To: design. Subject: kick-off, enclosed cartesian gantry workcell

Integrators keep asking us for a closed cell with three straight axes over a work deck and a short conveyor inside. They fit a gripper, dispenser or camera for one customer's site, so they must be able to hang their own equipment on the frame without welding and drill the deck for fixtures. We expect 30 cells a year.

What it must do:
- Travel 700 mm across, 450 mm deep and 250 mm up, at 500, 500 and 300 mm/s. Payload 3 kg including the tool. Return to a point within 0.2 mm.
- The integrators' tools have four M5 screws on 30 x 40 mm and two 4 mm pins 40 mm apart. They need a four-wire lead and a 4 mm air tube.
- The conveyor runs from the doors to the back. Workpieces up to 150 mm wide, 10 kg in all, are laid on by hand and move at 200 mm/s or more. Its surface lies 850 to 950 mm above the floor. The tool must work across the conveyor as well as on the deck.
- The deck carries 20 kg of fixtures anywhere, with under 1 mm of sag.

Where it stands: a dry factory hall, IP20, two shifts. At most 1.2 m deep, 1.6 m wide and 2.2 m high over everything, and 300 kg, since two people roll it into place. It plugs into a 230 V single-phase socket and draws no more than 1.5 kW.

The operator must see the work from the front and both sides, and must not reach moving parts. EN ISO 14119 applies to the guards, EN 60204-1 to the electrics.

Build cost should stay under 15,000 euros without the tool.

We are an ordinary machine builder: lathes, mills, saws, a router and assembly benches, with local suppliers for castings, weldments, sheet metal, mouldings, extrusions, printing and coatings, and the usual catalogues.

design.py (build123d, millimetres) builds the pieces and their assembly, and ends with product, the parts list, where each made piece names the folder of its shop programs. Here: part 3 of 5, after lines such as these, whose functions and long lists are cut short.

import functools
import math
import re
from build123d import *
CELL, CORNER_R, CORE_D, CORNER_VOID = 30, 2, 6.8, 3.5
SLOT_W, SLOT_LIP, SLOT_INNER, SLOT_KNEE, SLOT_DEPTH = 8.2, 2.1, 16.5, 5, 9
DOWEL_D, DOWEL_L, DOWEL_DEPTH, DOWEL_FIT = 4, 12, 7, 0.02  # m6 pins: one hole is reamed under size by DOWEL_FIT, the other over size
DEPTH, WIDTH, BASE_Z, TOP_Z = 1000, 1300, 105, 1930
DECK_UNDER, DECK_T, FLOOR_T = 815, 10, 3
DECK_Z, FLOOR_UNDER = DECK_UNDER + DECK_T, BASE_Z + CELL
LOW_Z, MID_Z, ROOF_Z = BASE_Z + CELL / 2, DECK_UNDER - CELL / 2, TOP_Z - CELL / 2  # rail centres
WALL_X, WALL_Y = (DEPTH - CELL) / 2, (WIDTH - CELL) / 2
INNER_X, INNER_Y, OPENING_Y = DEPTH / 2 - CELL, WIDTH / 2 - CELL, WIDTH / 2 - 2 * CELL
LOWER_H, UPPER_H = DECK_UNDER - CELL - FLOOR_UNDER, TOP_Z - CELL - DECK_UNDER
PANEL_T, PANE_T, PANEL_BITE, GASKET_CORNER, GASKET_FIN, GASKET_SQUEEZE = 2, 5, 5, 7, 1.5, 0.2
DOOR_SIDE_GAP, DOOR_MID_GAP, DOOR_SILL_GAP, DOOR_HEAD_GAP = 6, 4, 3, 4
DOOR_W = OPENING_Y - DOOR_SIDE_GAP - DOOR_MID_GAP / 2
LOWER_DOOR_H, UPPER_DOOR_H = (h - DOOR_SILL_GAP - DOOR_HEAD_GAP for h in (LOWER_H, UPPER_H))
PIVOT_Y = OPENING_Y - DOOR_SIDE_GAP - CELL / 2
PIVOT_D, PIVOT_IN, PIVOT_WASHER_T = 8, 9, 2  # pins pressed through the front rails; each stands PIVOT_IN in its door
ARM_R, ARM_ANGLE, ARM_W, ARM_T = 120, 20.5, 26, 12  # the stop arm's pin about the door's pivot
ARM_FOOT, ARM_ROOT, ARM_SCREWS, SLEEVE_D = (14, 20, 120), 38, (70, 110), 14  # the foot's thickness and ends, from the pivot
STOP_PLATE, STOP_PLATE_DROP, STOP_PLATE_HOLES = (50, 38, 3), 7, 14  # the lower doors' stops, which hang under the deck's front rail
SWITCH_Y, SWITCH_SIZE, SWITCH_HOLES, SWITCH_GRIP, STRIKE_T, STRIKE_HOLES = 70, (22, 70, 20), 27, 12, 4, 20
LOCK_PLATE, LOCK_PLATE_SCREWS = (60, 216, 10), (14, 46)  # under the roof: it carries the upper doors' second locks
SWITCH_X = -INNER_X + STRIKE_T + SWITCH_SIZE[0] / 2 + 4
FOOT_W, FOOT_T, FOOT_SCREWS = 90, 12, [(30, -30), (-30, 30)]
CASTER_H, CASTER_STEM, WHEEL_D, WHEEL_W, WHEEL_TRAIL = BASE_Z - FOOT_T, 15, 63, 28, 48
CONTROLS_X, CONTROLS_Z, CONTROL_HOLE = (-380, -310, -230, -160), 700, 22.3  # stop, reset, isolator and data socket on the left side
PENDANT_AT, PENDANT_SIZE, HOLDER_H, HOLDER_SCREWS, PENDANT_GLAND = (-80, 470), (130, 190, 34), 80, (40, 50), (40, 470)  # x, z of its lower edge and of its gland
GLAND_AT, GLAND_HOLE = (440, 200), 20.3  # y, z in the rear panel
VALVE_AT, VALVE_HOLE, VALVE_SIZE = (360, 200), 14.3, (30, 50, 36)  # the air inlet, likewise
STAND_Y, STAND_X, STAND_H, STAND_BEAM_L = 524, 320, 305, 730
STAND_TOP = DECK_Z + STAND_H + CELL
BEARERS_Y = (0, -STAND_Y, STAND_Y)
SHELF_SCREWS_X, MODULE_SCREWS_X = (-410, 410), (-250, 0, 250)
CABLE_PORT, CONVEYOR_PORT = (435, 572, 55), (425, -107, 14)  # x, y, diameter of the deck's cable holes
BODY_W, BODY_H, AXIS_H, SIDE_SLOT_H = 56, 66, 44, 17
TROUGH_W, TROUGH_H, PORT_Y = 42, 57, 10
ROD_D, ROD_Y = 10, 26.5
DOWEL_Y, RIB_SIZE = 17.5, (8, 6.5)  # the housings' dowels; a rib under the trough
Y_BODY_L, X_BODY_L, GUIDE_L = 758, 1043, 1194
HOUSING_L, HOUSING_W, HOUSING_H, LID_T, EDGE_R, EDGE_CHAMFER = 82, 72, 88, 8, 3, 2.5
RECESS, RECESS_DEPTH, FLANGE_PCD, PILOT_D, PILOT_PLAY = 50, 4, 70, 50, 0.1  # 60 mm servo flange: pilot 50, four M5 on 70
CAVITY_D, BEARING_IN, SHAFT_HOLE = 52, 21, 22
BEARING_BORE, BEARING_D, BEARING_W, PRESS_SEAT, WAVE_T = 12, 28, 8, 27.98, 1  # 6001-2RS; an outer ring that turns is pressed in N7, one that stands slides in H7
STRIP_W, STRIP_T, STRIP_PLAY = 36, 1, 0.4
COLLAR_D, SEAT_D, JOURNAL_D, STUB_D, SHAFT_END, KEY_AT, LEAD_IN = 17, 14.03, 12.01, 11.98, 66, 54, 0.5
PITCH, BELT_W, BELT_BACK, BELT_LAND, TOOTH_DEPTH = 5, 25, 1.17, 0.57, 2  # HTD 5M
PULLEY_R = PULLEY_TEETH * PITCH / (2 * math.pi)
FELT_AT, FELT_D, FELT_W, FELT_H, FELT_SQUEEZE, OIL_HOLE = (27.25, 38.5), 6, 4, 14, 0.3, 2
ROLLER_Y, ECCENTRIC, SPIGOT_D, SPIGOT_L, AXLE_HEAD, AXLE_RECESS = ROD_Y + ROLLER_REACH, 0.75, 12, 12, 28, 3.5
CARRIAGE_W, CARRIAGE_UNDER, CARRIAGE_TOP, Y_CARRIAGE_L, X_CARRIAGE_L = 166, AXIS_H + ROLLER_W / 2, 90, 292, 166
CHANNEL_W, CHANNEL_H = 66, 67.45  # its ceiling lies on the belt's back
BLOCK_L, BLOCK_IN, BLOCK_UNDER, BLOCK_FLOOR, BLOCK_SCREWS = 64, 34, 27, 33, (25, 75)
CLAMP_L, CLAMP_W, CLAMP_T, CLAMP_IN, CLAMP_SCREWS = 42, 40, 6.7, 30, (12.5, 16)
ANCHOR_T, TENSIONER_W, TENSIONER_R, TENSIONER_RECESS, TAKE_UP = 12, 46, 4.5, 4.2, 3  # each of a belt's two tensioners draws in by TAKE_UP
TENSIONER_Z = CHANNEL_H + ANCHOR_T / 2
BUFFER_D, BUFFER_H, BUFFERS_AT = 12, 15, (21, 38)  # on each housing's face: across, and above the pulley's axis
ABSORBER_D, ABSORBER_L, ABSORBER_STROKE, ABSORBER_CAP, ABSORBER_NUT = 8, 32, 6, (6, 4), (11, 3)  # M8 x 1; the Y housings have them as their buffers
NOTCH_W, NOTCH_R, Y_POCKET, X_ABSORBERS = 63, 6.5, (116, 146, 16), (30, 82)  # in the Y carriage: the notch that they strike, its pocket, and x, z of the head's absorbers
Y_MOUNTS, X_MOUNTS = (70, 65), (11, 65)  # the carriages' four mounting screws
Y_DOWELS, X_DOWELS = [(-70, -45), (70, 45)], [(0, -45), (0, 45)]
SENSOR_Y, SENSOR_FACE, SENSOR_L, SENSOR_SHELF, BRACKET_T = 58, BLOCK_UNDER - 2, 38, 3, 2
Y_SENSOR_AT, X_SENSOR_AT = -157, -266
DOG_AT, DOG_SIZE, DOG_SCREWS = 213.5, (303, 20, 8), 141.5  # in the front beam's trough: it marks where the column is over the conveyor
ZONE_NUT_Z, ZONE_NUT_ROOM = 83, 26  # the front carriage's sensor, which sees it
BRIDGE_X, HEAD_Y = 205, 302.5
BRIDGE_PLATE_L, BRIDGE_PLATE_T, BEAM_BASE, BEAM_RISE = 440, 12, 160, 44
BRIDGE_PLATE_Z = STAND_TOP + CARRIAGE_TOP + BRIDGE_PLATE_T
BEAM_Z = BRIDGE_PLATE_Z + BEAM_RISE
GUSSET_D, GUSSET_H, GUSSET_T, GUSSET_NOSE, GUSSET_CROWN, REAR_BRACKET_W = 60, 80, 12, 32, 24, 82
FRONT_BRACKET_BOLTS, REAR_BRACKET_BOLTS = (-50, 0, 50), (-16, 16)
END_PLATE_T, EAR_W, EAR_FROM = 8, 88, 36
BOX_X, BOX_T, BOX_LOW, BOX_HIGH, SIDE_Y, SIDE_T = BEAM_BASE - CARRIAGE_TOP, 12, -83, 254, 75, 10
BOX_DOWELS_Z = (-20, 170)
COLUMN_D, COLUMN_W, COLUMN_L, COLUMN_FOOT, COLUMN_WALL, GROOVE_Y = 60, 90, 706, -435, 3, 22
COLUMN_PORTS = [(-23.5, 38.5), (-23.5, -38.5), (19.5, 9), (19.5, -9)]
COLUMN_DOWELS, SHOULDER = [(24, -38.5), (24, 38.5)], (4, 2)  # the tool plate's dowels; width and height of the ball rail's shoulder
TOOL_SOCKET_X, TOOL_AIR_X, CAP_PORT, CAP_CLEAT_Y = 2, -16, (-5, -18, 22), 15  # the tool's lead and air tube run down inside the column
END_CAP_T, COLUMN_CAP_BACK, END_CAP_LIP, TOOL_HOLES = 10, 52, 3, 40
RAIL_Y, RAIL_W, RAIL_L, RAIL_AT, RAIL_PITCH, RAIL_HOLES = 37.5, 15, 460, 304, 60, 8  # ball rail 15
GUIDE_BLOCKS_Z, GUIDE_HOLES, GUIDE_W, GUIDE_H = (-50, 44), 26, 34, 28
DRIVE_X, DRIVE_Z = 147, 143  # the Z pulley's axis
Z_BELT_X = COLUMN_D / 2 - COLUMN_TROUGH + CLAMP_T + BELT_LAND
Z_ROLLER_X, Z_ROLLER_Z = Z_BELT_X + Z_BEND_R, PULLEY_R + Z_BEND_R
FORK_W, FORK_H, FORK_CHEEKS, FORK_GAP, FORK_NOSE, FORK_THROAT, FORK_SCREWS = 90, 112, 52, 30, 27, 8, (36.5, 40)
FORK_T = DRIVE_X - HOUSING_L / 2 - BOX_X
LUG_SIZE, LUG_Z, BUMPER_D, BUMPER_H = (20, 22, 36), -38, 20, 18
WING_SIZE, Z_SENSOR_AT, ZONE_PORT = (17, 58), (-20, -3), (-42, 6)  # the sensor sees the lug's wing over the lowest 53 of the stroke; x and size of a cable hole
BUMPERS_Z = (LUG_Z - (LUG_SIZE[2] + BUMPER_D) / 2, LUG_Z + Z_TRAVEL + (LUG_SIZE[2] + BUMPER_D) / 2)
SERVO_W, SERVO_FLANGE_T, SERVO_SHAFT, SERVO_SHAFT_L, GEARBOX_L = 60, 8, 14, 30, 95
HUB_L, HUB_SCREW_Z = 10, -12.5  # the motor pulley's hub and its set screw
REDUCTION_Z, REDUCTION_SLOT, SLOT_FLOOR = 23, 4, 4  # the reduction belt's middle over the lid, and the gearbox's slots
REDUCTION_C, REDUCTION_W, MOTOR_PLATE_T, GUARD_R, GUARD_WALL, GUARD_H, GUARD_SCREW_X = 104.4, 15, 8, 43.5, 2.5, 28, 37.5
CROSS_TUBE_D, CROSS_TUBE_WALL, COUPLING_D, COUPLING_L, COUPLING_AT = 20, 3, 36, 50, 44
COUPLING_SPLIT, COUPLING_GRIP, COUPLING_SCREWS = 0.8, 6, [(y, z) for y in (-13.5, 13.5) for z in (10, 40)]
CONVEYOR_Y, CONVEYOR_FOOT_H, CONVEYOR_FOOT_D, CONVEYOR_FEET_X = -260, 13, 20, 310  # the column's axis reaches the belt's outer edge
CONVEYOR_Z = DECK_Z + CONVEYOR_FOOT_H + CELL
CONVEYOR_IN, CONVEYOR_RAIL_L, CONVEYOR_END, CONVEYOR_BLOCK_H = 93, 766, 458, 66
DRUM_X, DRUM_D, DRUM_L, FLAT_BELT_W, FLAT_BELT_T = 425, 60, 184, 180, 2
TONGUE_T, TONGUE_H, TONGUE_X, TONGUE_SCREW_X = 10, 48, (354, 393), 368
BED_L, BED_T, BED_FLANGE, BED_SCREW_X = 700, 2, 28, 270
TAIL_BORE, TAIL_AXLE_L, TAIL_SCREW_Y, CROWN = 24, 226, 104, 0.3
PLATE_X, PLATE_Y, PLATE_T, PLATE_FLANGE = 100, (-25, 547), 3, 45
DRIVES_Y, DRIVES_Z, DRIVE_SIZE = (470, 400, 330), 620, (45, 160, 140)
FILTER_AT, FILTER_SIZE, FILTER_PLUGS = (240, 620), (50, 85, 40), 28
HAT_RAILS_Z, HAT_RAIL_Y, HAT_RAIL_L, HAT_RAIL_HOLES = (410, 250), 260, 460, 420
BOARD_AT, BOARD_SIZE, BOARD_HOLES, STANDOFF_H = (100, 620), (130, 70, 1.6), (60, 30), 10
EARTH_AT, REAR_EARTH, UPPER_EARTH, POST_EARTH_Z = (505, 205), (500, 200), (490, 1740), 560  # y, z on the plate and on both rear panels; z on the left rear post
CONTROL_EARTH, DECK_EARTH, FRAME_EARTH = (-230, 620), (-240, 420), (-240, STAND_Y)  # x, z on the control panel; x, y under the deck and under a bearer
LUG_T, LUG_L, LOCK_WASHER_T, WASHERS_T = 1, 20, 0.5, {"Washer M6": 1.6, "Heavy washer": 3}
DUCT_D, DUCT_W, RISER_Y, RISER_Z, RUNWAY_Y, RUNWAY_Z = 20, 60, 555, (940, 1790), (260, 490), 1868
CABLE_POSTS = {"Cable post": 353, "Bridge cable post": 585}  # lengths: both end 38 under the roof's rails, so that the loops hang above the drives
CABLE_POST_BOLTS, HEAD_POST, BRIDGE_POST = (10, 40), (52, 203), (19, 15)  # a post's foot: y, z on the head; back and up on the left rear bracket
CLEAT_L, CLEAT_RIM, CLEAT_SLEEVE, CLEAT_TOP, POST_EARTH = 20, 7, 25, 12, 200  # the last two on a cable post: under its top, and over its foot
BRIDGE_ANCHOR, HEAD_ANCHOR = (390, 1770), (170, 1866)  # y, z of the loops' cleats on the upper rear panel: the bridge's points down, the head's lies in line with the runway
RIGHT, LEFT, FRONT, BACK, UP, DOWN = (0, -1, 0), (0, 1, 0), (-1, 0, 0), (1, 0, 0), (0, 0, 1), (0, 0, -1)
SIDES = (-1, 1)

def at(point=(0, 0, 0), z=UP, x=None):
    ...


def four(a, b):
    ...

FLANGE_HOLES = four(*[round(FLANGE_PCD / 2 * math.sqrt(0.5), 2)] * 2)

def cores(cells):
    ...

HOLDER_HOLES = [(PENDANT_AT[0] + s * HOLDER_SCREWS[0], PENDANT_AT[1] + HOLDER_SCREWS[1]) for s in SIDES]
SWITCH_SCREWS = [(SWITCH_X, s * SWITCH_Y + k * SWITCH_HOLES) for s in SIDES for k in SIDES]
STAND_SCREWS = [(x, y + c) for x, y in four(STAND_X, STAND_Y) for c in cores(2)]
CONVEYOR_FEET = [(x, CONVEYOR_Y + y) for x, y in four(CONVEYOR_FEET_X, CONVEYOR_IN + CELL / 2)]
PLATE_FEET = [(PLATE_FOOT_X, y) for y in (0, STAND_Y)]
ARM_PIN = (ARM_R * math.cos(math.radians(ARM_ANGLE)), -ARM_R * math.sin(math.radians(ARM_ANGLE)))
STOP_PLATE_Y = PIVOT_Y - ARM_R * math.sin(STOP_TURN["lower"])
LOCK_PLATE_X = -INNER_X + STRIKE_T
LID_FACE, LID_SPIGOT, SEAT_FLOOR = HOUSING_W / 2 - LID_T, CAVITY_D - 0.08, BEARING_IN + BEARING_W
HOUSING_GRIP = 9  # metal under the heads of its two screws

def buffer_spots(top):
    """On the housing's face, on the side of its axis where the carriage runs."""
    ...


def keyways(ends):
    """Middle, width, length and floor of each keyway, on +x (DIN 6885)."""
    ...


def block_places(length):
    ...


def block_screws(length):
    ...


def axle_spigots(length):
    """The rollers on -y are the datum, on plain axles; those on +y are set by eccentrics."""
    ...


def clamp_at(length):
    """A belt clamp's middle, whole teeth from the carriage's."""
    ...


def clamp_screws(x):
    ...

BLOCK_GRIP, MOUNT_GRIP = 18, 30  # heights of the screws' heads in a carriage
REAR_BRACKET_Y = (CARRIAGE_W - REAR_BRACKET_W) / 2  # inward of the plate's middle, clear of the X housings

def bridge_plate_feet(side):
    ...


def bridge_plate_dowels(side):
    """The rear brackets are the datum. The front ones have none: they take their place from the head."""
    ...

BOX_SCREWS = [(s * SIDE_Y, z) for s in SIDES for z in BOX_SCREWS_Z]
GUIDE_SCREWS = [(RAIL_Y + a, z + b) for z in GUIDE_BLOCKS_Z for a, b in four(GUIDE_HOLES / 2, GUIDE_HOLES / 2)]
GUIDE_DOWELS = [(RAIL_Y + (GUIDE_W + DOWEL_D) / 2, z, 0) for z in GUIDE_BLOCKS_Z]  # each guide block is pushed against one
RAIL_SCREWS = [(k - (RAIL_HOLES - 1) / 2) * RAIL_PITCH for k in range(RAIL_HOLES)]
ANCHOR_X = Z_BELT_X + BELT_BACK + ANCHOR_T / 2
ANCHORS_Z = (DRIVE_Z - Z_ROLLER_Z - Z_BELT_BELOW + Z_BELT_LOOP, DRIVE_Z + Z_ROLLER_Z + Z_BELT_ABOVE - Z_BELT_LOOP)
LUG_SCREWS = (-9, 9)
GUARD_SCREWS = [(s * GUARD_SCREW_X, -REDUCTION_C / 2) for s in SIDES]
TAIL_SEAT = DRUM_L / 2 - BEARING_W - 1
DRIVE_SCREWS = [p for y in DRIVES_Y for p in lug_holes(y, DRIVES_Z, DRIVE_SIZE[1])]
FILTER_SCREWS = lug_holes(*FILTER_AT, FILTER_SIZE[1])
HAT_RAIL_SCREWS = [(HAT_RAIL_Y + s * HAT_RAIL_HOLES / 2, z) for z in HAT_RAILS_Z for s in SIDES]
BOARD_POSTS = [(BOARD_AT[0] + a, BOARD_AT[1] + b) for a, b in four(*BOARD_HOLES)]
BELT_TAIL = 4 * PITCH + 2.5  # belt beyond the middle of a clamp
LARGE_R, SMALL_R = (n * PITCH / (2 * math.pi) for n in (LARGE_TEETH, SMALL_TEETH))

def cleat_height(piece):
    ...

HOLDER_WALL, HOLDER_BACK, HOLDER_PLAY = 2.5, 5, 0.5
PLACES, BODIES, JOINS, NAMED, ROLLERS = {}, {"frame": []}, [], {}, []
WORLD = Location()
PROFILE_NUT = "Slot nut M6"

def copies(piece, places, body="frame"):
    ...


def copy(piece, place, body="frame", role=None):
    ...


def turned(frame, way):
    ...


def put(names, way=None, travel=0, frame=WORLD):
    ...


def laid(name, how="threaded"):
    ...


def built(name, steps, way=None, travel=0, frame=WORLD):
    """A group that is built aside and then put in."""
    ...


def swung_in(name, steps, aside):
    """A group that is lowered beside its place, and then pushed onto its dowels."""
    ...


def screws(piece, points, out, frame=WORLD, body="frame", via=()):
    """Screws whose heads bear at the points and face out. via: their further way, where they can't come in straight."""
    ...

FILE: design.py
def washed_screws(piece, points, out, frame=WORLD, body="frame", washer="Washer M6"):
    """Screws on M6 washers, which lie at the points."""
    washers = put(copies(washer, [frame * at(p, out) for p in points], body), out, 10, frame)
    return washers + screws(piece, [Vector(*p) + Vector(*out) * WASHERS_T[washer] for p in points], out, frame, body)


def slot_nuts(points, face, along, travel, frame=WORLD, body="frame", piece=PROFILE_NUT):
    return put(copies(piece, [frame * at(p, face, along) for p in points], body), along, travel, frame)


def join(a, b, how):
    JOINS.append([a, b, how])


def pressed(piece, places, into, way, travel, frame=WORLD, body="frame"):
    names = copies(piece, [frame * place for place in places], body)
    for name in names:
        join(name, into, "press")
    return put(names, way, travel, frame)


def dowels(points, out, into, frame=WORLD, body="frame"):
    """Pins that are pressed half-way into a face."""
    return pressed("Dowel pin 4x12", [at(p, out) * Pos(0, 0, -DOWEL_L / 2) for p in points], into, out, DOWEL_L, frame, body)


def rail(piece, place, length, way=None, travel=0, nuts=(), cells=1, ends=SIDES, body="frame"):
    """A profile with its nuts (points, face) and the button screws whose heads will slide into its neighbours' slots."""
    name = copy(piece, place, body)
    steps = put(name)
    for points, face, *kind in nuts:
        steps += slot_nuts(points, face, turned(place, UP), length, WORLD, body, *kind)
    return built(name, steps + end_screws(piece, place, length, cells, ends, body), way, travel)


def end_screws(piece, place, length, cells=1, ends=SIDES, body="frame"):
    screw = "Button screw M8x16" if piece in ("Cross rail", "Roof rail") else "Button screw M8x20"  # the shorter ends before a pivot pin
    return [step for s in ends for step in screws(screw, [(x, 0, s * (length / 2 + SLOT_LIP)) for x in cores(cells)], (0, 0, s), place, body)]


def glazed(piece, opening, place, way, travel, body="frame"):
    sheet = copy(piece, place, body, piece)
    return built(sheet, put(sheet) + laid(copy(opening + " gasket", place, body), "wound"), way, travel)  # the strip is pushed on round the edge and goes in soaped


def foot_centre(sx, sy):
    return sx * (DEPTH - FOOT_W) / 2, sy * (WIDTH - FOOT_W) / 2


def foot_screws(sx, sy):
    """Under the cross rail, and under the side rail."""
    x, y = foot_centre(sx, sy)
    return [(x + sx * a, y + sy * b) for a, b in FOOT_SCREWS]


def ladder(z, way_in):
    """The front and rear rail at one level with three bearers between them."""
    feet = [[([(*foot_screws(sx, sy)[0], BASE_Z) for sy in SIDES], DOWN)] * (z == LOW_Z) for sx in SIDES]
    front = "Cross rail", at((-WALL_X, 0, z), LEFT, BACK), 2 * OPENING_Y
    steps = rail(*front, nuts=feet[0], ends=())
    for y in BEARERS_Y:
        plate = [(x, v, z + way_in * CELL / 2) for x, v in PLATE_FEET if v == y]
        top = [(x, y, z + CELL / 2) for x in SHELF_SCREWS_X]
        earth = [([(*FRAME_EARTH, z - CELL / 2)], DOWN, "Earthing slot nut")] * (y == FRAME_EARTH[1])
        nuts = [(top + plate, UP)] if way_in > 0 else [(top, UP)] + earth + [(plate, DOWN)] * bool(plate)
        steps += rail("Side rail", at((0, y, z), BACK, UP), 2 * INNER_X, LEFT if y >= 0 else RIGHT, OPENING_Y + CELL - abs(y), nuts)
        for s in SIDES if z == MID_Z and y == 0 else ():
            steps += door_stop_plate(s)
    return steps + end_screws(*front) + rail("Cross rail", at((WALL_X, 0, z), LEFT, BACK), 2 * OPENING_Y, LEFT, WIDTH, feet[1])


def door_stop_plate(s):
    frame, points = at((-INNER_X, s * STOP_PLATE_Y, MID_Z), BACK, LEFT), [(k * STOP_PLATE_HOLES, 0, 0) for k in SIDES]
    steps = slot_nuts(points, UP, (s, 0, 0), 200, frame) + put(copy("Door stop plate", frame), BACK, 10)
    return steps + screws("Button screw M6x10", [(x, y, STOP_PLATE[2]) for x, y, _ in points], UP, frame)


def pivot_pins(piece, z, rail_name, travel):
    """They are driven in from above, their lower ends to z. With the upper pin drawn, a door tilts out and lifts off."""
    return pressed(piece, [Pos(-WALL_X, s * PIVOT_Y, z) for s in SIDES], rail_name, UP, travel)


def pivot_washers(z):
    return put(copies("Thrust washer", [Pos(-WALL_X, s * PIVOT_Y, z) for s in SIDES]), UP, 20)


def caster(sx, sy, heading):
    x, y = foot_centre(sx, sy)
    plate = copy("Foot plate", at((x, y, CASTER_H), UP, BACK if sx * sy > 0 else LEFT))
    unit = [copy(piece, Pos(x, y, 0) * Rot(0, 0, heading)) for piece in ("Caster body", "Caster wheel", "Caster foot")]
    return put(plate, DOWN, 20) + screws("Countersunk screw M6x20", [(*p, CASTER_H) for p in foot_screws(sx, sy)], DOWN) + put(unit, DOWN, 20)


def stop_arm(level, s, z, body):
    """On a door's top rail. Its sleeve meets the roof's rail or the stop plate before the door can reach the post."""
    frame, (pin, length) = at((-WALL_X, s * PIVOT_Y, z), (0, 0, -s), BACK), ("Dowel pin 8x22", "Short") if level == "Lower" else ("Dowel pin 8x32", "Long")
    arm, foot = copy("Stop arm", frame, body), Pos(ARM_PIN[0] - WALL_X, s * (PIVOT_Y - ARM_PIN[1]), z - ARM_T / 2)
    steps = put(arm) + pressed(pin, [foot], arm, UP, 30, body=body)
    sleeve = copy(f"{length} stop sleeve", foot * Pos(0, 0, ARM_T), body, body + " sleeve")
    join(sleeve, f"{pin}-{len(PLACES[pin])}", "press")
    steps = built(arm, steps + put(sleeve, UP, 30), BACK, 20)
    return steps + screws("Cap screw M6x20", [(CELL / 2 + ARM_FOOT[0], y, 0) for y in ARM_SCREWS], BACK, frame, body)


def door(level, s):
    body, sill, height = f"{level.lower()} {'left' if s > 0 else 'right'} door", *((FLOOR_UNDER, LOWER_DOOR_H) if level == "Lower" else (DECK_UNDER, UPPER_DOOR_H))
    low, y = sill + DOOR_SILL_GAP, s * (DOOR_MID_GAP + DOOR_W) / 2
    middle, bottom, top = low + height / 2, low + CELL / 2, low + height - CELL / 2
    strikes = {z: [(-INNER_X, s * SWITCH_Y + k * STRIKE_HOLES, z) for k in SIDES] for z in ((bottom,) if level == "Lower" else (top, bottom))}
    arm_nuts = [(-INNER_X, s * (PIVOT_Y - v), top) for v in ARM_SCREWS]
    hinge = copy(f"{level} hinge stile", at((-WALL_X, s * PIVOT_Y, middle), UP, BACK), body)
    steps = put(hinge)
    steps += rail("Door rail", at((-WALL_X, y, bottom), LEFT, BACK), DOOR_W - 2 * CELL, DOWN, 50, [(strikes[bottom], BACK)], body=body)
    steps += put(copy(f"{level} meeting stile", at((-WALL_X, s * (DOOR_MID_GAP + CELL) / 2, middle), UP, BACK), body), UP, 50)
    filling = "Lower door panel" if level == "Lower" else "Door pane"
    steps += glazed(filling, filling, at((-WALL_X, y, middle), BACK, LEFT), UP, height, body)
    steps += rail("Door rail", at((-WALL_X, y, top), LEFT, BACK), DOOR_W - 2 * CELL, UP, 50, [(arm_nuts + strikes.get(top, []), BACK)], body=body)
    for z, way in ((low, DOWN), (low + height, UP)):
        steps += pressed("Pivot bush", [at((-WALL_X, s * PIVOT_Y, z), way)], hinge, way, 15, body=body)
    for z, points in strikes.items():
        steps += put(copy("Door switch actuator", at((-INNER_X, s * SWITCH_Y, z), BACK, LEFT), body, body + " actuator"), BACK, 10)
        steps += screws("Countersunk screw M6x12", [Vector(*p) + (STRIKE_T, 0, 0) for p in points], BACK, body=body)
    return built(body, steps + stop_arm(level, s, top, body), UP, TOP_Z - sill)


def door_switches(level, z, way=UP):
    names = [copy("Door switch", at((SWITCH_X, s * SWITCH_Y, z), way, BACK), role=f"{level} {side} door switch") for s, side in zip(SIDES, ("right", "left"))]
    return put(names, way, 30) + screws("Cap screw M4x20", [(*p, z + way[2] * SWITCH_GRIP) for p in SWITCH_SCREWS], way)


# Units on the two top-hat rails: name, rail, y of the middle, width, height, depth
RAIL_UNITS = [("Motion controller", 0, 100, 110, 100, 80), ("Safety relay", 0, 195, 67.5, 100, 115), ("Conveyor driver", 0, 250, 22.5, 100, 100), ("Contactor", 0, 340, 45, 78, 90), ("Contactor", 0, 395, 45, 78, 90),
              ("Power supply", 1, 120, 63, 125, 115), ("Circuit breaker", 1, 260, 36, 85, 76), ("Terminal strip", 1, 385, 150, 56, 48)]

def on_plate(y, z, out=0):
    return PLATE_X - out, y, z


def earth_lug(frame, role):
    """The washer's teeth bite into the metal at z = 0."""
    return put(copy("Toothed lock washer", frame), UP, 60, frame) + put(copy("Earth lug", frame * Pos(0, 0, LOCK_WASHER_T), role=role + " earth"), UP, 60, frame)


def tapped_earth(frame, role):
    return earth_lug(frame, role) + screws("Button screw M4x6", [(0, 0, LOCK_WASHER_T + LUG_T)], UP, frame)


def panel_earth(frame, role):
    return screws("Button screw M4x8", [(0, 0, -PANEL_T)], DOWN, frame) + earth_lug(frame, role) + put(copy("Nut M4", frame * Pos(0, 0, LOCK_WASHER_T + LUG_T)), UP, 60, frame)


def slot_earth(frame, role, body="frame"):
    """On an earthing nut in a profile's slot."""
    return put(copy("Frame earth lug", frame, body, role + " earth"), UP, 15, frame) + washed_screws("Button screw M6x10", [(0, 0, LUG_T)], UP, frame, body)


def cleat(piece, frame, role, body="frame", nut=False):
    """Its sleeves point along the frame's -x. nut: it is bolted through a panel."""
    high = cleat_height(piece)
    steps = put(copy(piece, frame, body, role + " cleat"), UP, 15, frame) + screws(f"Cap screw M6x{high + (11 if nut else 6)}", [(0, 0, high)], UP, frame, body)
    return steps + (put(copy("Nut M6", frame * at((0, 0, -PANEL_T), DOWN)), DOWN, 15, frame) if nut else [])


def cable_post(kind, foot, out, body, *cleats):
    """It takes the pull of the hanging cables off the plugs. It slides down over two screw heads, whose sockets face out. cleats: piece, role, face."""
    length, earth = CABLE_POSTS[kind], (0, -CELL / 2, POST_EARTH)
    name = copy(kind, foot * at((0, 0, length / 2), UP, Vector(*out).cross(Vector(*UP))), body)
    steps = put(name) + slot_nuts([earth], RIGHT, UP, length, foot, body, "Earthing slot nut") + slot_earth(foot * at(earth, RIGHT, FRONT), body + " post", body)
    for piece, role, face in cleats:
        top = Vector(*face) * CELL / 2 + (0, 0, length - CLEAT_TOP)
        steps += slot_nuts([top], face, UP, 30, foot, body) + cleat(piece, foot * at(top, face, UP), role, body)
    return screws("Button screw M8x12", [Vector(*out) * (SLOT_LIP - CELL / 2) + (0, 0, z) for z in CABLE_POST_BOLTS], out, foot, body) + built(name, steps, UP, 90)


def electrics():
    steps = put(copy("Electrical plate", Pos(PLATE_X, 0, 0)))
    steps += put(copies("Servo drive", [at(on_plate(y, DRIVES_Z), FRONT, RIGHT) for y in DRIVES_Y]) + [copy("Mains filter", at(on_plate(*FILTER_AT), FRONT, RIGHT))], FRONT, 20)
    steps += screws("Button screw M4x6", [on_plate(*p, 2) for p in DRIVE_SCREWS + FILTER_SCREWS], FRONT)
    rails = copies("Top-hat rail", [at(on_plate(HAT_RAIL_Y, z), FRONT, RIGHT) for z in HAT_RAILS_Z])
    steps += put(rails, FRONT, 20) + screws("Button screw M4x6", [on_plate(*p, 1) for p in HAT_RAIL_SCREWS], FRONT)
    for piece, row, y, *_ in RAIL_UNITS:
        unit = copy(piece, at(on_plate(y, HAT_RAILS_Z[row]), FRONT, RIGHT))
        join(unit, rails[row], "snap")
        steps += put(unit, FRONT, 20)
    steps += put(copies("Standoff", [at(on_plate(*p), FRONT) for p in BOARD_POSTS]), FRONT, 15)
    steps += put(copy("Interface board", at(on_plate(*BOARD_AT, STANDOFF_H), FRONT, RIGHT)), FRONT, 20)
    steps += screws("Cap screw M3x6", [on_plate(*p, STANDOFF_H + BOARD_SIZE[2]) for p in BOARD_POSTS], FRONT)
    steps += tapped_earth(at(on_plate(*EARTH_AT), FRONT, RIGHT), "plate")
    return built("electrics", steps, UP, TOP_Z)


def panel_fittings():
    steps, outer, inner = [], WALL_Y + PANEL_T / 2, WALL_Y - PANEL_T / 2
    for piece, x in zip(("Emergency stop button", "Reset button", "Main isolator", "Data socket"), CONTROLS_X):
        steps += put(copy(piece, at((x, outer, CONTROLS_Z), LEFT, BACK)), LEFT, 30)
        steps += put(copy(piece + " contacts", at((x, inner, CONTROLS_Z), RIGHT, BACK)), RIGHT, 30)
    steps += panel_earth(at((CONTROL_EARTH[0], inner, CONTROL_EARTH[1]), RIGHT, BACK), "control") + panel_earth(at((WALL_X - PANEL_T / 2, *REAR_EARTH), FRONT, RIGHT), "rear")
    for gland in (at((WALL_X + PANEL_T / 2, *GLAND_AT), BACK), at((PENDANT_GLAND[0], outer, PENDANT_GLAND[1]), LEFT)):
        steps += put(copy("Cable gland", gland), UP, 20, gland) + put(copy("Gland nut", gland * at((0, 0, -PANEL_T), DOWN)), DOWN, 20, gland)
    valve = at((WALL_X - PANEL_T / 2, *VALVE_AT), FRONT, RIGHT)
    steps += put(copy("Air valve", valve), FRONT, 30) + put(copy("Valve nut", valve * at((0, 0, -PANEL_T), DOWN)), BACK, 30)
    holder = at((PENDANT_AT[0], outer, PENDANT_AT[1]), LEFT, FRONT)
    steps += put(copy("Pendant holder", holder), LEFT, 20) + screws("Button screw M4x10", [(x, outer + HOLDER_WALL, z) for x, z in HOLDER_HOLES], LEFT)
    steps += put(copies("Nut M4", [at((x, inner, z), RIGHT) for x, z in HOLDER_HOLES]), RIGHT, 20)
    join(copy("Teach pendant", holder * Pos(0, 0, HOLDER_BACK)), "Pendant holder-1", "rests")
    return steps + put("Teach pendant-1", UP, HOLDER_H + 10)


def stand(s):
    y, top = s * STAND_Y, STAND_TOP - CELL
    steps = put(copy("Stand beam", at((0, y, top + CELL / 2), BACK, LEFT)))
    for k in SIDES:
        steps += rail("Stand post", at((k * STAND_X, y, top - STAND_H / 2), UP, LEFT), STAND_H, (k, 0, 0), 80, cells=2, ends=(1,))
    return built(f"stand {s}", steps, UP, 20)


CONVEYOR = Pos(0, CONVEYOR_Y, CONVEYOR_Z)


def bearings(frame, z, fixed, turning, shaft=None):
    """A bearing on each end of a shaft or axle, from z outward. On a shaft, which turns, the inner rings are pressed."""
    steps, outers = [], []
    for s in SIDES:
        place = frame * at((0, 0, s * z), (0, 0, s))
        inner, outer = copy("Bearing inner ring", place, turning), copy("Bearing outer ring", place, fixed)
        if shaft:
            join(inner, shaft, "press")
        outers.append(outer)
        steps.append(put([inner, outer], (0, 0, s), 50, frame))
    return steps, outers


def side_frame(s):
    """A rail, and the two blocks that slide into its ends. Gives the steps for each."""
    y, blocks = s * (CONVEYOR_IN + CELL / 2), []
    name = copy("Conveyor rail", CONVEYOR * at((0, y, 0), BACK, UP))
    steps = put(name) + slot_nuts([(k * CONVEYOR_FEET_X, y, -CELL) for k in SIDES], DOWN, BACK, CONVEYOR_RAIL_L, CONVEYOR)
    for piece, end in (("Head block", 1), ("Tail block", -1)):
        place = CONVEYOR * at((end * DRUM_X, s * CONVEYOR_IN, 0), (0, s, 0), (end, 0, 0))
        part = copy(piece, place)
        blocks += built(part, put(part) + screws("Button screw M8x12", [(TONGUE_SCREW_X - DRUM_X, c, SLOT_LIP) for c in cores(2)], UP, place), (end, 0, 0), 60)
    return steps, blocks


def conveyor():
    """The left side frame comes off as one, and leaves the rollers' ends free: the endless belt goes on over them."""
    bed = copy("Slider bed", CONVEYOR)
    nuts = {s: [CONVEYOR * at((k * BED_SCREW_X, s * (CONVEYOR_IN - BED_T), CELL / 2), (0, -s, 0), BACK) for k in SIDES] for s in SIDES}
    steps = put(bed) + pressed("Clinch nut M6", nuts[1], bed, RIGHT, 15)
    steps += screws("Button screw M8x12", [(k * BED_SCREW_X, -CONVEYOR_IN - SLOT_LIP, CELL / 2) for k in SIDES], RIGHT, CONVEYOR) + put(copies("Nut M8", nuts[-1]), LEFT, 15)
    side, blocks = side_frame(-1)
    steps += built("right conveyor rail", side, BACK, CONVEYOR_RAIL_L) + blocks
    head, tail = (CONVEYOR * at((s * DRUM_X, 0, 0), LEFT, BACK) for s in (1, -1))
    steps += put([copy("Drum motor stator", head), copy("Drum motor shell", head, "drum")], LEFT, 2 * TAIL_AXLE_L)
    axle, roller = copy("Tail axle", tail), copy("Tail roller", tail, "tail roller")
    (right, left), outers = bearings(tail, TAIL_SEAT, "tail roller", "frame")
    for outer in outers:
        join(outer, roller, "press")
    steps += built("tail end", put(roller) + put(axle, LEFT, TAIL_AXLE_L) + right + left, LEFT, 2 * TAIL_AXLE_L)
    steps += put(copy("Conveyor belt", CONVEYOR), LEFT, 2 * TAIL_AXLE_L)
    side, blocks = side_frame(1)
    steps += built("left side frame", side + blocks, LEFT, 40)
    steps += washed_screws("Cap screw M6x40", [(k * BED_SCREW_X, CONVEYOR_IN + CELL, CELL / 2) for k in SIDES], LEFT, CONVEYOR, washer="Heavy washer")
    steps += screws("Cap screw M5x35, thread lock", [(8 - CONVEYOR_END, s * TAIL_SCREW_Y, 0) for s in SIDES], FRONT, CONVEYOR)
    return built("conveyor", steps, UP, 30)


def deck():
    steps = put(copy("Deck", Pos(0, 0, DECK_UNDER))) + stand(-1) + stand(1)
    steps += screws("Countersunk screw M8x25", [(*p, DECK_UNDER) for p in STAND_SCREWS], DOWN)
    steps += put(copies("Conveyor foot", [Pos(*p, DECK_Z) for p in CONVEYOR_FEET]), UP, 20) + conveyor()
    steps += screws("Cap screw M6x30", [(*p, DECK_UNDER) for p in CONVEYOR_FEET], DOWN)
    for piece, port in (("Deck grommet", CABLE_PORT), ("Conveyor grommet", CONVEYOR_PORT)):
        steps += put(copy(piece, Pos(*port[:2], DECK_Z)), UP, 20)
    return built("deck", steps + door_switches("upper", DECK_Z) + tapped_earth(at((*DECK_EARTH, DECK_UNDER), DOWN, LEFT) * Rot(0, 0, 180), "deck"), UP, TOP_Z - DECK_UNDER)


def shaft_keys(frame, ends, body):
    return put([copy("Key 4x20", frame * at((keyways(ends)[1][3], 0, s * KEY_AT), BACK, UP), body) for s in ends], BACK, 10, frame)


def absorber(place, seat, body, role):
    """A shock absorber whose cap lies at the place; its lock nut bears on the seat. Gives the steps that screw it in, and the nut."""
    unit = [copy("Shock absorber", place, body), copy("Shock absorber rod", place, body, role + " absorber")]
    return put(unit, UP, ABSORBER_L + 15, place), copy("Absorber nut", seat, body)


def end_housing(frame, fixed, turning, role, ends=(), top=0):
    """A housing with its pulley, bearings and lid. The frame's x points away from the module, its z to the lid. top: the side of its buffers."""
    on_stand = fixed == "frame"
    case = copy("Through housing" if -1 in ends else "Y end housing" if on_stand else "End housing", frame, fixed, role + " housing")
    steps = put(case)
    for spot in buffer_spots(top) if top else ():
        face = frame * at(spot, FRONT, UP)
        if on_stand:
            unit, nut = absorber(face * Pos(0, 0, BUFFER_H), face, fixed, role)
            steps += unit + put(nut, UP, 2 * BUFFER_H, face)
        else:  # the module's own buffers: in the bridge the head meets its absorbers first
            steps += put(copy("Buffer", face, fixed), UP, BUFFER_H, face)
    steps = built(case, steps, BACK, 40, frame) if top else put(case, BACK, 20, frame)
    steps += screws("Cap screw M6x25", [(HOUSING_GRIP - HOUSING_L / 2, 0, s * PORT_Y) for s in SIDES], BACK, frame, fixed)
    steps[-1]["travel"] = HOUSING_L + 20
    strip = copy("Cover strip", frame * at((HOUSING_L / 2 - STRIP_T, 0, 0), BACK, LEFT), fixed)
    join(strip, case, "glue")  # double-sided tape
    shaft = copy(("Idler shaft", "Drive shaft", "Through shaft")[len(ends)], frame, turning, role + " shaft")
    rotor = put(shaft)
    if ends:
        rotor += put(copy("Key 5x20", frame * at((keyways(ends)[0][3], 0, 0), BACK, UP), turning), BACK, 10, frame)
    pulley = copy("Axis pulley", frame, turning, role + " pulley")
    join(pulley, shaft, "press")
    (low, high), _ = bearings(frame, BEARING_IN, fixed, turning, shaft)
    steps += put(copy("Wave washer", frame * Pos(0, 0, -SEAT_FLOOR - WAVE_T), fixed), UP, 100, frame)
    steps += put(strip, BACK, 5, frame) + built(role + " rotor", rotor + put(pulley, UP, 90, frame) + low + high, UP, 100, frame)
    steps += put(copy("Drive lid" if ends else "Housing lid", frame, fixed), UP, 50, frame)
    return steps + (shaft_keys(frame, ends, turning) if ends else [])


def lid_screws(frame, body):
    return screws("Cap screw M5x12", [(*p, HOUSING_W / 2 - RECESS_DEPTH) for p in FLANGE_HOLES], UP, frame, body)


def geared_servo(gearbox, kind, axis, fixed, output, plugs):
    """The steps that put a gearbox in its place, and those that screw its servo to it."""
    motor, rotor = gearbox * at((0, 0, GEARBOX_L), DOWN, BACK), f"{axis.lower()} rotor"
    unit = [copy(f"{kind} {part}", gearbox, body, f"{axis} {part}") for part, body in (("case", fixed), ("output", output), ("input", rotor))]
    servo = [copy(f"{axis} servo", motor * Rot(0, 0, plugs), fixed), copy(f"{axis} servo rotor", motor, rotor)]
    return put(unit, UP, 40, gearbox), put(servo, UP, 40, gearbox) + screws("Cap screw M5x20", [(*p, -SERVO_FLANGE_T) for p in FLANGE_HOLES], DOWN, motor, fixed)


def gear_drive(frame, axis, fixed, plugs):
    """A planetary gearbox and its servo on a drive lid."""
    gearbox = frame * Pos(0, 0, HOUSING_W / 2)
    steps, servo = geared_servo(gearbox, "Gearbox", axis, fixed, f"{axis.lower()} shaft", plugs)
    for s in SIDES:
        steps += screws("Cap screw M5x25", [(x, y, SERVO_FLANGE_T) for x, y in FLANGE_HOLES if s * y > 0], UP, gearbox, fixed, [(0, s * 40, 0), (0, 0, 150)])
    return steps + servo


def belt_drive(frame):
    """The Y servo and its gearbox under the left rear housing, and the reduction belt."""
    plate = frame * at((0, 0, HOUSING_W / 2), UP, FRONT)
    pinion = plate * at((0, -REDUCTION_C, 0), UP, RIGHT)
    gearbox, servo = geared_servo(pinion * at(z=DOWN, x=BACK), "Y gearbox", "Y", "frame", "y pinion", 90)
    steps = put(copy("Motor plate", plate), UP, 40, frame) + screws("Cap screw M5x20", [(*p, SLOT_FLOOR) for p in FLANGE_HOLES], UP, plate)
    steps += gearbox + screws("Cap screw M5x12", [(*p, SLOT_FLOOR) for p in FLANGE_HOLES], UP, pinion) + servo
    small, large = copy("Motor pulley", pinion * Pos(0, 0, REDUCTION_Z), "y pinion"), copy("Reduction pulley", frame * Pos(0, 0, HOUSING_W / 2 + REDUCTION_Z), "y shaft")
    steps += put([small, large], UP, 40, frame) + screws("Set screw M4x6, thread lock", [(-SERVO_SHAFT / 2 - 6, 0, REDUCTION_Z + HUB_SCREW_Z)], FRONT, pinion, "y pinion")
    steps += screws("Set screw M4x6, thread lock", [(-STUB_D / 2 - 6, 0, HOUSING_W / 2 + REDUCTION_Z)], FRONT, frame, "y shaft", [(-LARGE_R, 0, 0)])
    steps += laid(copy("Reduction belt", plate * Pos(0, LARGE_R, REDUCTION_Z)), "wound")  # endless: it is slipped over the pulleys while slack
    steps += put(copy("Belt guard", plate * Pos(0, 0, MOTOR_PLATE_T)), UP, 40, frame)
    return steps + screws("Cap screw M4x30", [(*p, MOTOR_PLATE_T + GUARD_H - 5) for p in GUARD_SCREWS], UP, plate)


def carriage_unit(piece, frame, length, pins, body, role, belted):
    plate = copy(piece, frame, body, role + " carriage")
    steps = put(plate) + dowels([(*p, CARRIAGE_TOP) for p in pins], UP, plate, frame, body)
    for k, (x, s) in enumerate(block_places(length), 1):
        roller, place = f"{role} roller {k}", frame * Pos(x, s * ROLLER_Y, AXIS_H)
        ROLLERS.append((roller, body, place))
        steps += put([copy("Track roller", place, roller), copy("Track roller hub", place, body)], DOWN, 20, frame)
        steps += put(copy("Eccentric axle" if s > 0 else "Plain axle", frame * Pos(x, s * ROLLER_Y, BLOCK_UNDER), body), DOWN, 45, frame)
    steps += screws("Button screw M6x45, thread lock", [(*p, BLOCK_UNDER + AXLE_RECESS) for p in axle_spigots(length)], DOWN, frame, body)
    for x, s in block_places(length):
        turn = Rot(0, 0, 90 - 90 * s)
        guard = copy("Roller block", frame * Pos(x, 0, 0) * turn, body)
        felt = copy("Felt wiper", frame * Pos(x + math.copysign(FELT_AT[0], x), 0, 0) * turn, body)
        steps += built(guard, put(guard) + put(felt, UP, FELT_H + 5, frame), DOWN, 35, frame)
    steps += screws("Cap screw M6x30", [(*p, CARRIAGE_UNDER + BLOCK_GRIP) for p in block_screws(length)], UP, frame, body)
    for s in SIDES if length == Y_CARRIAGE_L else ():  # the head's side plates strike these
        face = frame * at((s * X_ABSORBERS[0], -CARRIAGE_W / 2, X_ABSORBERS[1]), RIGHT, BACK)
        cap = ABSORBER_STROKE + X_CARRIAGE_L / 2 - SIDE_Y - SIDE_T / 2
        unit, nut = absorber(face * Pos(0, 0, cap), face * at((0, 0, (Y_POCKET[1] - CARRIAGE_W) / 2), DOWN, BACK), body, role)
        steps += unit + [{"put": [nut], "path": [turned(frame, (0, ABSORBER_L, 0)), turned(frame, (0, 0, 30))]}]
    if not belted:
        steps += put(copy("Proximity sensor", frame * at((0, 0, CHANNEL_H), DOWN), body, "zone sensor"), UP, SENSOR_L, frame)
        steps += put(copy("Sensor nut", frame * Pos(0, 0, ZONE_NUT_Z), body), UP, SENSOR_L, frame)
    for s in SIDES if belted else ():
        clamp = frame * Pos(s * clamp_at(length), 0, 0)
        slider = copy("Belt tensioner", clamp * Pos(0, 0, CHANNEL_H), body)
        unit = put(slider) + put(copy("Belt clamp plate", clamp * Pos(0, 0, AXIS_H + PULLEY_R - BELT_LAND), body, role + " clamp"), DOWN, 20, frame)
        unit += screws("Cap screw M4x16", [(*p, CHANNEL_H + ANCHOR_T - TENSIONER_RECESS) for p in clamp_screws(0)], UP, clamp, body)
        steps += built(slider, unit, (s, 0, 0), 60, frame) + screws("Cap screw M6x55, thread lock", [(s * CLAMP_L / 2, 0, TENSIONER_Z)], (s, 0, 0), clamp, body)
    return steps


def beam(piece, rod, frame, length, nuts, body, sensor_at=None):
    """A module's profile with its rods, its nuts and its sensor. The rods are laid in from the sides, and the lips rolled shut."""
    name = copy(piece, frame, body)
    steps = put(name)
    for s in SIDES:
        way = copy(rod, frame * at((0, s * ROD_Y, AXIS_H), BACK), body)
        join(name, way, "crimp")
        steps += put(way, (0, s, 0), 20, frame)
        if length != GUIDE_L:
            steps += dowels([(s * length / 2, k * DOWEL_Y, AXIS_H) for k in SIDES], (s, 0, 0), name, frame, body)
    steps += slot_nuts([(x, 0, 0) for x in nuts], DOWN, BACK, length, frame, body)
    if sensor_at is not None:
        mount = frame * Pos(sensor_at, 0, 0) * Rot(0, 0, 180)
        steps += slot_nuts([(0, BODY_W / 2, SIDE_SLOT_H)], LEFT, BACK, length, mount, body)
        steps += put(copy("Sensor bracket", mount, body), LEFT, 10, mount) + screws("Button screw M6x10", [(0, BODY_W / 2 + BRACKET_T, SIDE_SLOT_H)], LEFT, mount, body)
        steps += put(copy("Proximity sensor", mount * Pos(0, SENSOR_Y, SENSOR_FACE), body, piece[0] + " sensor"), DOWN, 40, mount)
        for z, way in ((SENSOR_SHELF, UP), (SENSOR_SHELF - BRACKET_T, DOWN)):
            steps += put(copy("Sensor nut", mount * at((0, SENSOR_Y, z), way, BACK), body), way, 25, mount)
    return steps


def housing_frame(frame, length, end, lid_side):
    return frame * at((end * (length + HOUSING_L) / 2, 0, AXIS_H), (0, lid_side, 0), (end, 0, 0))


def belt_start(frame, carriage_l, pose):
    return frame * at((pose + clamp_at(carriage_l) - BELT_TAIL, 0, AXIS_H + PULLEY_R), RIGHT, BACK)


def y_module(s):
    side, frame = "left" if s > 0 else "right", Pos(0, s * STAND_Y, STAND_TOP)
    front, rear = housing_frame(frame, Y_BODY_L, -1, -1), housing_frame(frame, Y_BODY_L, 1, 1)
    steps = beam("Y module body", "Y guide rod", frame, Y_BODY_L, MODULE_SCREWS_X, "frame", Y_SENSOR_AT if s > 0 else None)
    steps += built(side + " carriage", carriage_unit("Y carriage", frame * Pos(BRIDGE_X, 0, 0) * Rot(0, 0, 90 - 90 * s), Y_CARRIAGE_L, Y_DOWELS, "bridge", side, True), BACK, Y_CARRIAGE_L + 50)
    steps += end_housing(front, "frame", side + " idler", side + " idler", top=-1) + lid_screws(front, "frame")
    steps += end_housing(rear, "frame", "y shaft", side + " drive", SIDES if s > 0 else (1,), -1)
    steps += belt_drive(rear) if s > 0 else lid_screws(rear, "frame")
    steps += laid(copy("Y belt", belt_start(frame, Y_CARRIAGE_L, BRIDGE_X), role=side + " belt"))
    # The left module is the datum; the right one is tightened once the bridge has been run from end to end
    return built(side + " module", steps, UP, TOP_Z - STAND_TOP) + washed_screws("Cap screw M6x40", [(x, 0, -CELL) for x in MODULE_SCREWS_X], DOWN, frame)


Y_SHAFT = ((Y_BODY_L + HOUSING_L) / 2, 0, STAND_TOP + AXIS_H)


def cross_shaft():
    """Its couplings are split, so that it lifts out from between the modules."""
    frames = [Pos(*Y_SHAFT) * at((0, s * (STAND_Y - COUPLING_AT), 0), (0, -s, 0), BACK) for s in SIDES]
    halves, caps = copies("Coupling", frames, "y shaft"), copies("Coupling cap", frames, "y shaft")
    tube = copy("Cross shaft", at(Y_SHAFT, LEFT), "y shaft")
    steps = put(halves, BACK, 60) + put(tube, FRONT, 40) + put(caps, FRONT, 30)
    for frame, half, side in zip(frames, halves, ("right", "left")):
        join(half, tube, "clamp")
        join(half, NAMED[side + " drive shaft"], "clamp")
        steps += screws("Cap screw M4x16", [(-COUPLING_GRIP, *p) for p in COUPLING_SCREWS], FRONT, frame, "y shaft")
    return steps


def bridge_plate_frame(s):
    return Pos(BRIDGE_X, s * STAND_Y, BRIDGE_PLATE_Z - BRIDGE_PLATE_T)


def bracket_screws(s, points, via=()):
    return screws("Cap screw M6x16", [(*p, 6.5) for p in points], DOWN, bridge_plate_frame(s), "bridge", via)


def bridge_end(s):
    frame = bridge_plate_frame(s)
    plate = copy("Left bridge plate" if s > 0 else "Right bridge plate", frame, "bridge")
    rear = copy("Rear bracket", frame * Pos(BEAM_BASE, -s * REAR_BRACKET_Y, BRIDGE_PLATE_T) * Rot(0, 0, 180), "bridge")
    steps = put(plate) + dowels(bridge_plate_dowels(s), UP, plate, frame, "bridge") + put(rear, UP, 20) + bracket_screws(s, bridge_plate_feet(s)[4:])
    order = built(f"bridge end {s}", steps, UP, TOP_Z - BRIDGE_PLATE_Z)
    for side in SIDES:
        order += screws("Cap screw M6x40", [(k * Y_MOUNTS[0], side * Y_MOUNTS[1], -MOUNT_GRIP) for k in SIDES], DOWN, frame, "bridge", [(0, -s * 100, 0), (0, 0, 800)] * (side != s))
    return order


REAR_BEAM, FRONT_BEAM = at((BRIDGE_X + BEAM_BASE, 0, BEAM_Z), FRONT, LEFT), at((BRIDGE_X - BEAM_BASE, 0, BEAM_Z), BACK, RIGHT)
X_DRIVE, X_IDLER = (housing_frame(REAR_BEAM, X_BODY_L, s, -1) for s in (1, -1))


def rear_beam():
    bolts = [s * (STAND_Y - REAR_BRACKET_Y) + y for s in SIDES for y in REAR_BRACKET_BOLTS]
    steps = beam("X module body", "X guide rod", REAR_BEAM, X_BODY_L, bolts, "bridge", X_SENSOR_AT)
    steps += built("rear carriage", carriage_unit("X carriage", REAR_BEAM * Pos(HEAD_Y, 0, 0), X_CARRIAGE_L, X_DOWELS, "head", "rear", True), LEFT, 2 * X_CARRIAGE_L)
    steps += end_housing(X_IDLER, "bridge", "x idler", "x idler", top=-1) + lid_screws(X_IDLER, "bridge")
    steps += end_housing(X_DRIVE, "bridge", "x shaft", "x drive", (1,), 1) + gear_drive(X_DRIVE, "X", "bridge", 90)
    steps += laid(copy("X belt", belt_start(REAR_BEAM, X_CARRIAGE_L, HEAD_Y), "bridge"))
    order = built("X module", steps, UP, TOP_Z - BEAM_Z) + screws("Countersunk screw M6x20", [(x, 0, -GUSSET_T) for x in bolts], DOWN, REAR_BEAM, "bridge")
    foot = Pos(BRIDGE_X + BEAM_BASE + BRIDGE_POST[0], STAND_Y - REAR_BRACKET_Y + (REAR_BRACKET_W + CELL) / 2, BRIDGE_PLATE_Z + BRIDGE_POST[1])
    return order + cable_post("Bridge cable post", foot, LEFT, "bridge", ("Cable cleat", "bridge post", BACK))


def head_screws(frame, x):
    return screws("Cap screw M6x40", [(x + a, b, CARRIAGE_TOP - MOUNT_GRIP) for a, b in four(*X_MOUNTS)], DOWN, frame, "head")


def front_beam():
    """It is screwed to the head first and to the bridge plates last, so that the head itself spaces the two beams."""
    bolts = [s * STAND_Y + y for s in SIDES for y in FRONT_BRACKET_BOLTS]
    steps = beam("Guide beam", "Front guide rod", FRONT_BEAM, GUIDE_L, bolts, "bridge")
    dog = FRONT_BEAM * Pos(DOG_AT, 0, TROUGH_H)
    steps += put(copy("Zone dog", dog, "bridge"), UP, 20, dog) + screws("Cap screw M4x12", [(s * DOG_SCREWS, 0, DOG_SIZE[2] - 4.5) for s in SIDES], UP, dog, "bridge")
    steps += built("front carriage", carriage_unit("X carriage", FRONT_BEAM * Pos(-HEAD_Y, 0, 0), X_CARRIAGE_L, X_DOWELS, "head", "front", False), LEFT, 3 * X_CARRIAGE_L)
    for s in SIDES:
        place = FRONT_BEAM * at((s * GUIDE_L / 2, 0, 0), (s, 0, 0), (0, s, 0))
        steps += put(copy("Beam end plate", place, "bridge"), UP, 10, place) + screws("Countersunk screw M6x20", [(k * PORT_Y, AXIS_H, END_PLATE_T) for k in SIDES], UP, place, "bridge")
    steps += put(copies("Front bracket", [bridge_plate_frame(s) * Pos(-BEAM_BASE, 0, BRIDGE_PLATE_T) for s in SIDES], "bridge"), FRONT, 20)
    steps += screws("Countersunk screw M6x20", [(x, 0, -GUSSET_T) for x in bolts], DOWN, FRONT_BEAM, "bridge")
    order = swung_in("front beam", steps, (-30, 0, 0)) + head_screws(FRONT_BEAM, -HEAD_Y)
    return order + [step for s in SIDES for step in bracket_screws(s, bridge_plate_feet(s)[:4], [(-80, 0, 0), (0, 0, 800)])]


HEAD = Pos(BRIDGE_X, HEAD_Y, BEAM_Z)
Z_DRIVE = HEAD * at((DRIVE_X, 0, DRIVE_Z), RIGHT, BACK)


def column():
    foot = HEAD * Pos(0, 0, COLUMN_FOOT)
    steps = put(copy("Column", foot, "column")) + dowels([(*p, 0) for p in COLUMN_DOWELS], DOWN, "Column-1", foot, "column")
    steps += slot_nuts([(0, COLUMN_W / 2, LUG_Z + z) for z in LUG_SCREWS], LEFT, UP, COLUMN_L, HEAD, "column")
    lug = HEAD * at((0, COLUMN_W / 2, LUG_Z), LEFT, UP)
    steps += put(copy("Stop lug", lug, "column"), LEFT, 10) + screws("Cap screw M6x20", [(x, 0, 12) for x in LUG_SCREWS], UP, lug, "column")
    ball_rail = foot * at((COLUMN_D / 2, RAIL_Y, RAIL_AT), BACK, UP)
    steps += put(copy("Z ball rail", ball_rail, "column"), BACK, 10) + screws("Cap screw M4x16", [(x, 0, 9.7) for x in RAIL_SCREWS], UP, ball_rail, "column")
    for z in GUIDE_BLOCKS_Z:
        steps += put(copy("Z guide block", HEAD * at((COLUMN_D / 2, RAIL_Y, z), BACK, UP), "head"), UP, 200)
    for plate, screw, z in (("Plain clamp plate", "Cap screw M4x30", ANCHORS_Z[0]), ("Belt clamp plate", "Cap screw M4x20", ANCHORS_Z[1])):  # the lower is fixed, the cap draws the upper
        clamp = HEAD * at((Z_BELT_X, 0, z), BACK, UP)
        steps += put(copy(plate, clamp * Pos(0, 0, -BELT_LAND), "column"), BACK, 10) + put(copy("Belt anchor", clamp * Pos(0, 0, BELT_BACK), "column"), BACK, 10)
        steps += screws(screw, [(*p, BELT_BACK + ANCHOR_T) for p in clamp_screws(0)], UP, clamp, "column")
    plate, cap = foot * at(z=DOWN, x=BACK), foot * Pos(0, 0, COLUMN_L)
    supply = [copy(piece, plate * at((x, 0, 0), way), "column") for piece, x, way in (("Tool socket", TOOL_SOCKET_X, UP), ("Air fitting", TOOL_AIR_X, DOWN))]
    steps += built("tool plate", put(copy("Tool plate", plate, "column")) + put(supply, UP, 20), DOWN, 30) + put(copy("Column cap", cap, "column"), UP, 10)
    for end in (plate, cap):
        steps += screws("Cap screw M6x20", [(*p, END_CAP_T - 6) for p in COLUMN_PORTS], UP, end, "column")
    steps += screws("Cap screw M6x20, thread lock", [(ANCHOR_X, 0, END_CAP_T - 6)], UP, cap, "column")
    steps += put(copy("Column grommet", cap * Pos(*CAP_PORT[:2], END_CAP_T), "column"), UP, 20)
    return steps + cleat("Lead cleat", cap * at((CAP_PORT[0], CAP_CLEAT_Y, END_CAP_T), UP, RIGHT), "column", "column")

def head():
    rear, front = HEAD * at((BOX_X - BOX_T, 0, 0), BACK, LEFT), HEAD * at((BOX_T - BOX_X, 0, 0), FRONT, RIGHT)
    steps = built("column", column())
    plate = copy("Head rear plate", rear, "head")
    steps += built(plate, put(plate) + dowels(GUIDE_DOWELS, DOWN, plate, rear, "head"), BACK, 20) + screws("Cap screw M4x12", [(*p, BOX_T - 4.5) for p in GUIDE_SCREWS], UP, rear, "head")
    for s, piece in zip(SIDES, ("Head side plate", "Head stop plate")):
        side = HEAD * at((0, s * SIDE_Y, 0), RIGHT, BACK)
        plate = copy(piece, side, "head")
        unit = put(plate)
        for k in SIDES:
            unit += dowels([(k * (BOX_X - BOX_T), z, 0) for z in BOX_DOWELS_Z], (k, 0, 0), plate, side, "head")
        if s > 0:
            unit += put(copies("Z bumper", [side * Pos(0, z, SIDE_T / 2) for z in BUMPERS_Z], "head"), RIGHT, 10)
            unit += screws("Cap screw M6x16", [(0, z, 6 - SIDE_T / 2) for z in BUMPERS_Z], DOWN, side, "head")
            unit += put(copy("Proximity sensor", side * Pos(*Z_SENSOR_AT, SIDE_T / 2 + 1), "head", "Z sensor"), LEFT, 20)
            unit += put(copy("Sensor nut", side * at((*Z_SENSOR_AT, -SIDE_T / 2), DOWN), "head"), LEFT, 35)
        steps += built(plate, unit, FRONT, 2 * BOX_X)
    steps += put(copy("Head front plate", front, "head"), FRONT, 20)
    for plate in (rear, front):
        steps += screws("Cap screw M5x16", [(*p, BOX_T - 5.5) for p in BOX_SCREWS], UP, plate, "head")
    fork = HEAD * at((BOX_X, 0, DRIVE_Z), BACK, LEFT)
    drive = put(copy("Roller fork", fork, "head")) + dowels([(s * DOWEL_Y, 0, FORK_T) for s in SIDES], UP, "Roller fork-1", fork, "head")
    for s, body in zip(SIDES, ("lower roller", "upper roller")):
        place = HEAD * at((Z_ROLLER_X, 0, DRIVE_Z + s * Z_ROLLER_Z), LEFT)
        drive += put([copy("Z roller", place, body), copy("Z roller sleeve", place, "head")], FRONT, 40)
        pin = copy("Dowel pin 10x50", place * Pos(0, 0, -25), "head")
        join(pin, "Roller fork-1", "press")
        join(pin, f"Z roller sleeve-{len(PLACES['Z roller'])}", "press")
        drive += put(pin, RIGHT, 60)
    steps += built("roller fork", drive, BACK, 60) + screws("Cap screw M6x30", [(*p, 19) for p in four(*FORK_SCREWS)], UP, fork, "head")
    steps += end_housing(Z_DRIVE, "head", "z shaft", "z drive", (1,)) + gear_drive(Z_DRIVE, "Z", "head", -90)
    steps += laid(copy("Z belt", HEAD * at((Z_BELT_X, 0, ANCHORS_Z[1] + BELT_TAIL - 2), RIGHT, DOWN), "head"))  # its clamps are tightened only now
    steps += cable_post("Cable post", HEAD * Pos(BOX_X + CELL / 2, *HEAD_POST), BACK, "head", ("Double cleat", "head post", BACK), ("Lead cleat", "tool", LEFT))
    return swung_in("head", steps, (-DOWEL_L, 0, 0)) + head_screws(REAR_BEAM, HEAD_Y)


def roof():
    under = TOP_Z - CELL
    bolts = [(LOCK_PLATE_X + x, 0) for x in LOCK_PLATE_SCREWS]
    steps = rail("Roof rail", at((-WALL_X, 0, ROOF_Z), LEFT, BACK), 2 * OPENING_Y)
    steps += rail("Side rail", at((0, 0, ROOF_Z), BACK, UP), 2 * INNER_X, LEFT, WALL_Y, [([(*p, under) for p in bolts], DOWN)])
    steps += rail("Roof rail", at((WALL_X, 0, ROOF_Z), LEFT, BACK), 2 * OPENING_Y, LEFT, WALL_Y)
    for s in SIDES:
        steps += glazed("Roof panel", "Roof panel", at((0, s * (INNER_Y + CELL / 2) / 2, ROOF_Z), UP, (s, 0, 0)), (0, s, 0), INNER_Y)
        steps += rail("Side rail", at((0, s * WALL_Y, ROOF_Z), BACK, UP), 2 * INNER_X, (0, s, 0), 20)
    steps += put(copy("Lock plate", Pos(LOCK_PLATE_X, 0, under - LOCK_PLATE[2])), DOWN, 20) + screws("Cap screw M6x16", [(*p, under - LOCK_PLATE[2]) for p in bolts], DOWN)
    order = built("roof", steps + door_switches("top", under - LOCK_PLATE[2], DOWN), UP, 80)
    return order + pivot_pins("Roof pivot pin", under - DOOR_HEAD_GAP - PIVOT_IN, "Roof rail-1", 60)


def upper_rear_fittings():
    face = WALL_X - PANEL_T / 2
    ducts = [copy("Riser duct", Pos(face, RISER_Y, RISER_Z[0])), copy("Runway duct", at((face, RUNWAY_Y[0], RUNWAY_Z), LEFT, BACK))]
    for duct in ducts:
        join(duct, "Upper rear panel-1", "glue")  # their own foam tape
    steps = panel_earth(at((face, *UPPER_EARTH), FRONT, LEFT), "upper rear")
    steps += cleat("Cable cleat", at((face, *BRIDGE_ANCHOR), FRONT, UP), "bridge anchor", nut=True) + cleat("Double cleat", at((face, *HEAD_ANCHOR), FRONT, LEFT), "head anchor", nut=True)
    return steps + put(ducts, UP, UPPER_H)
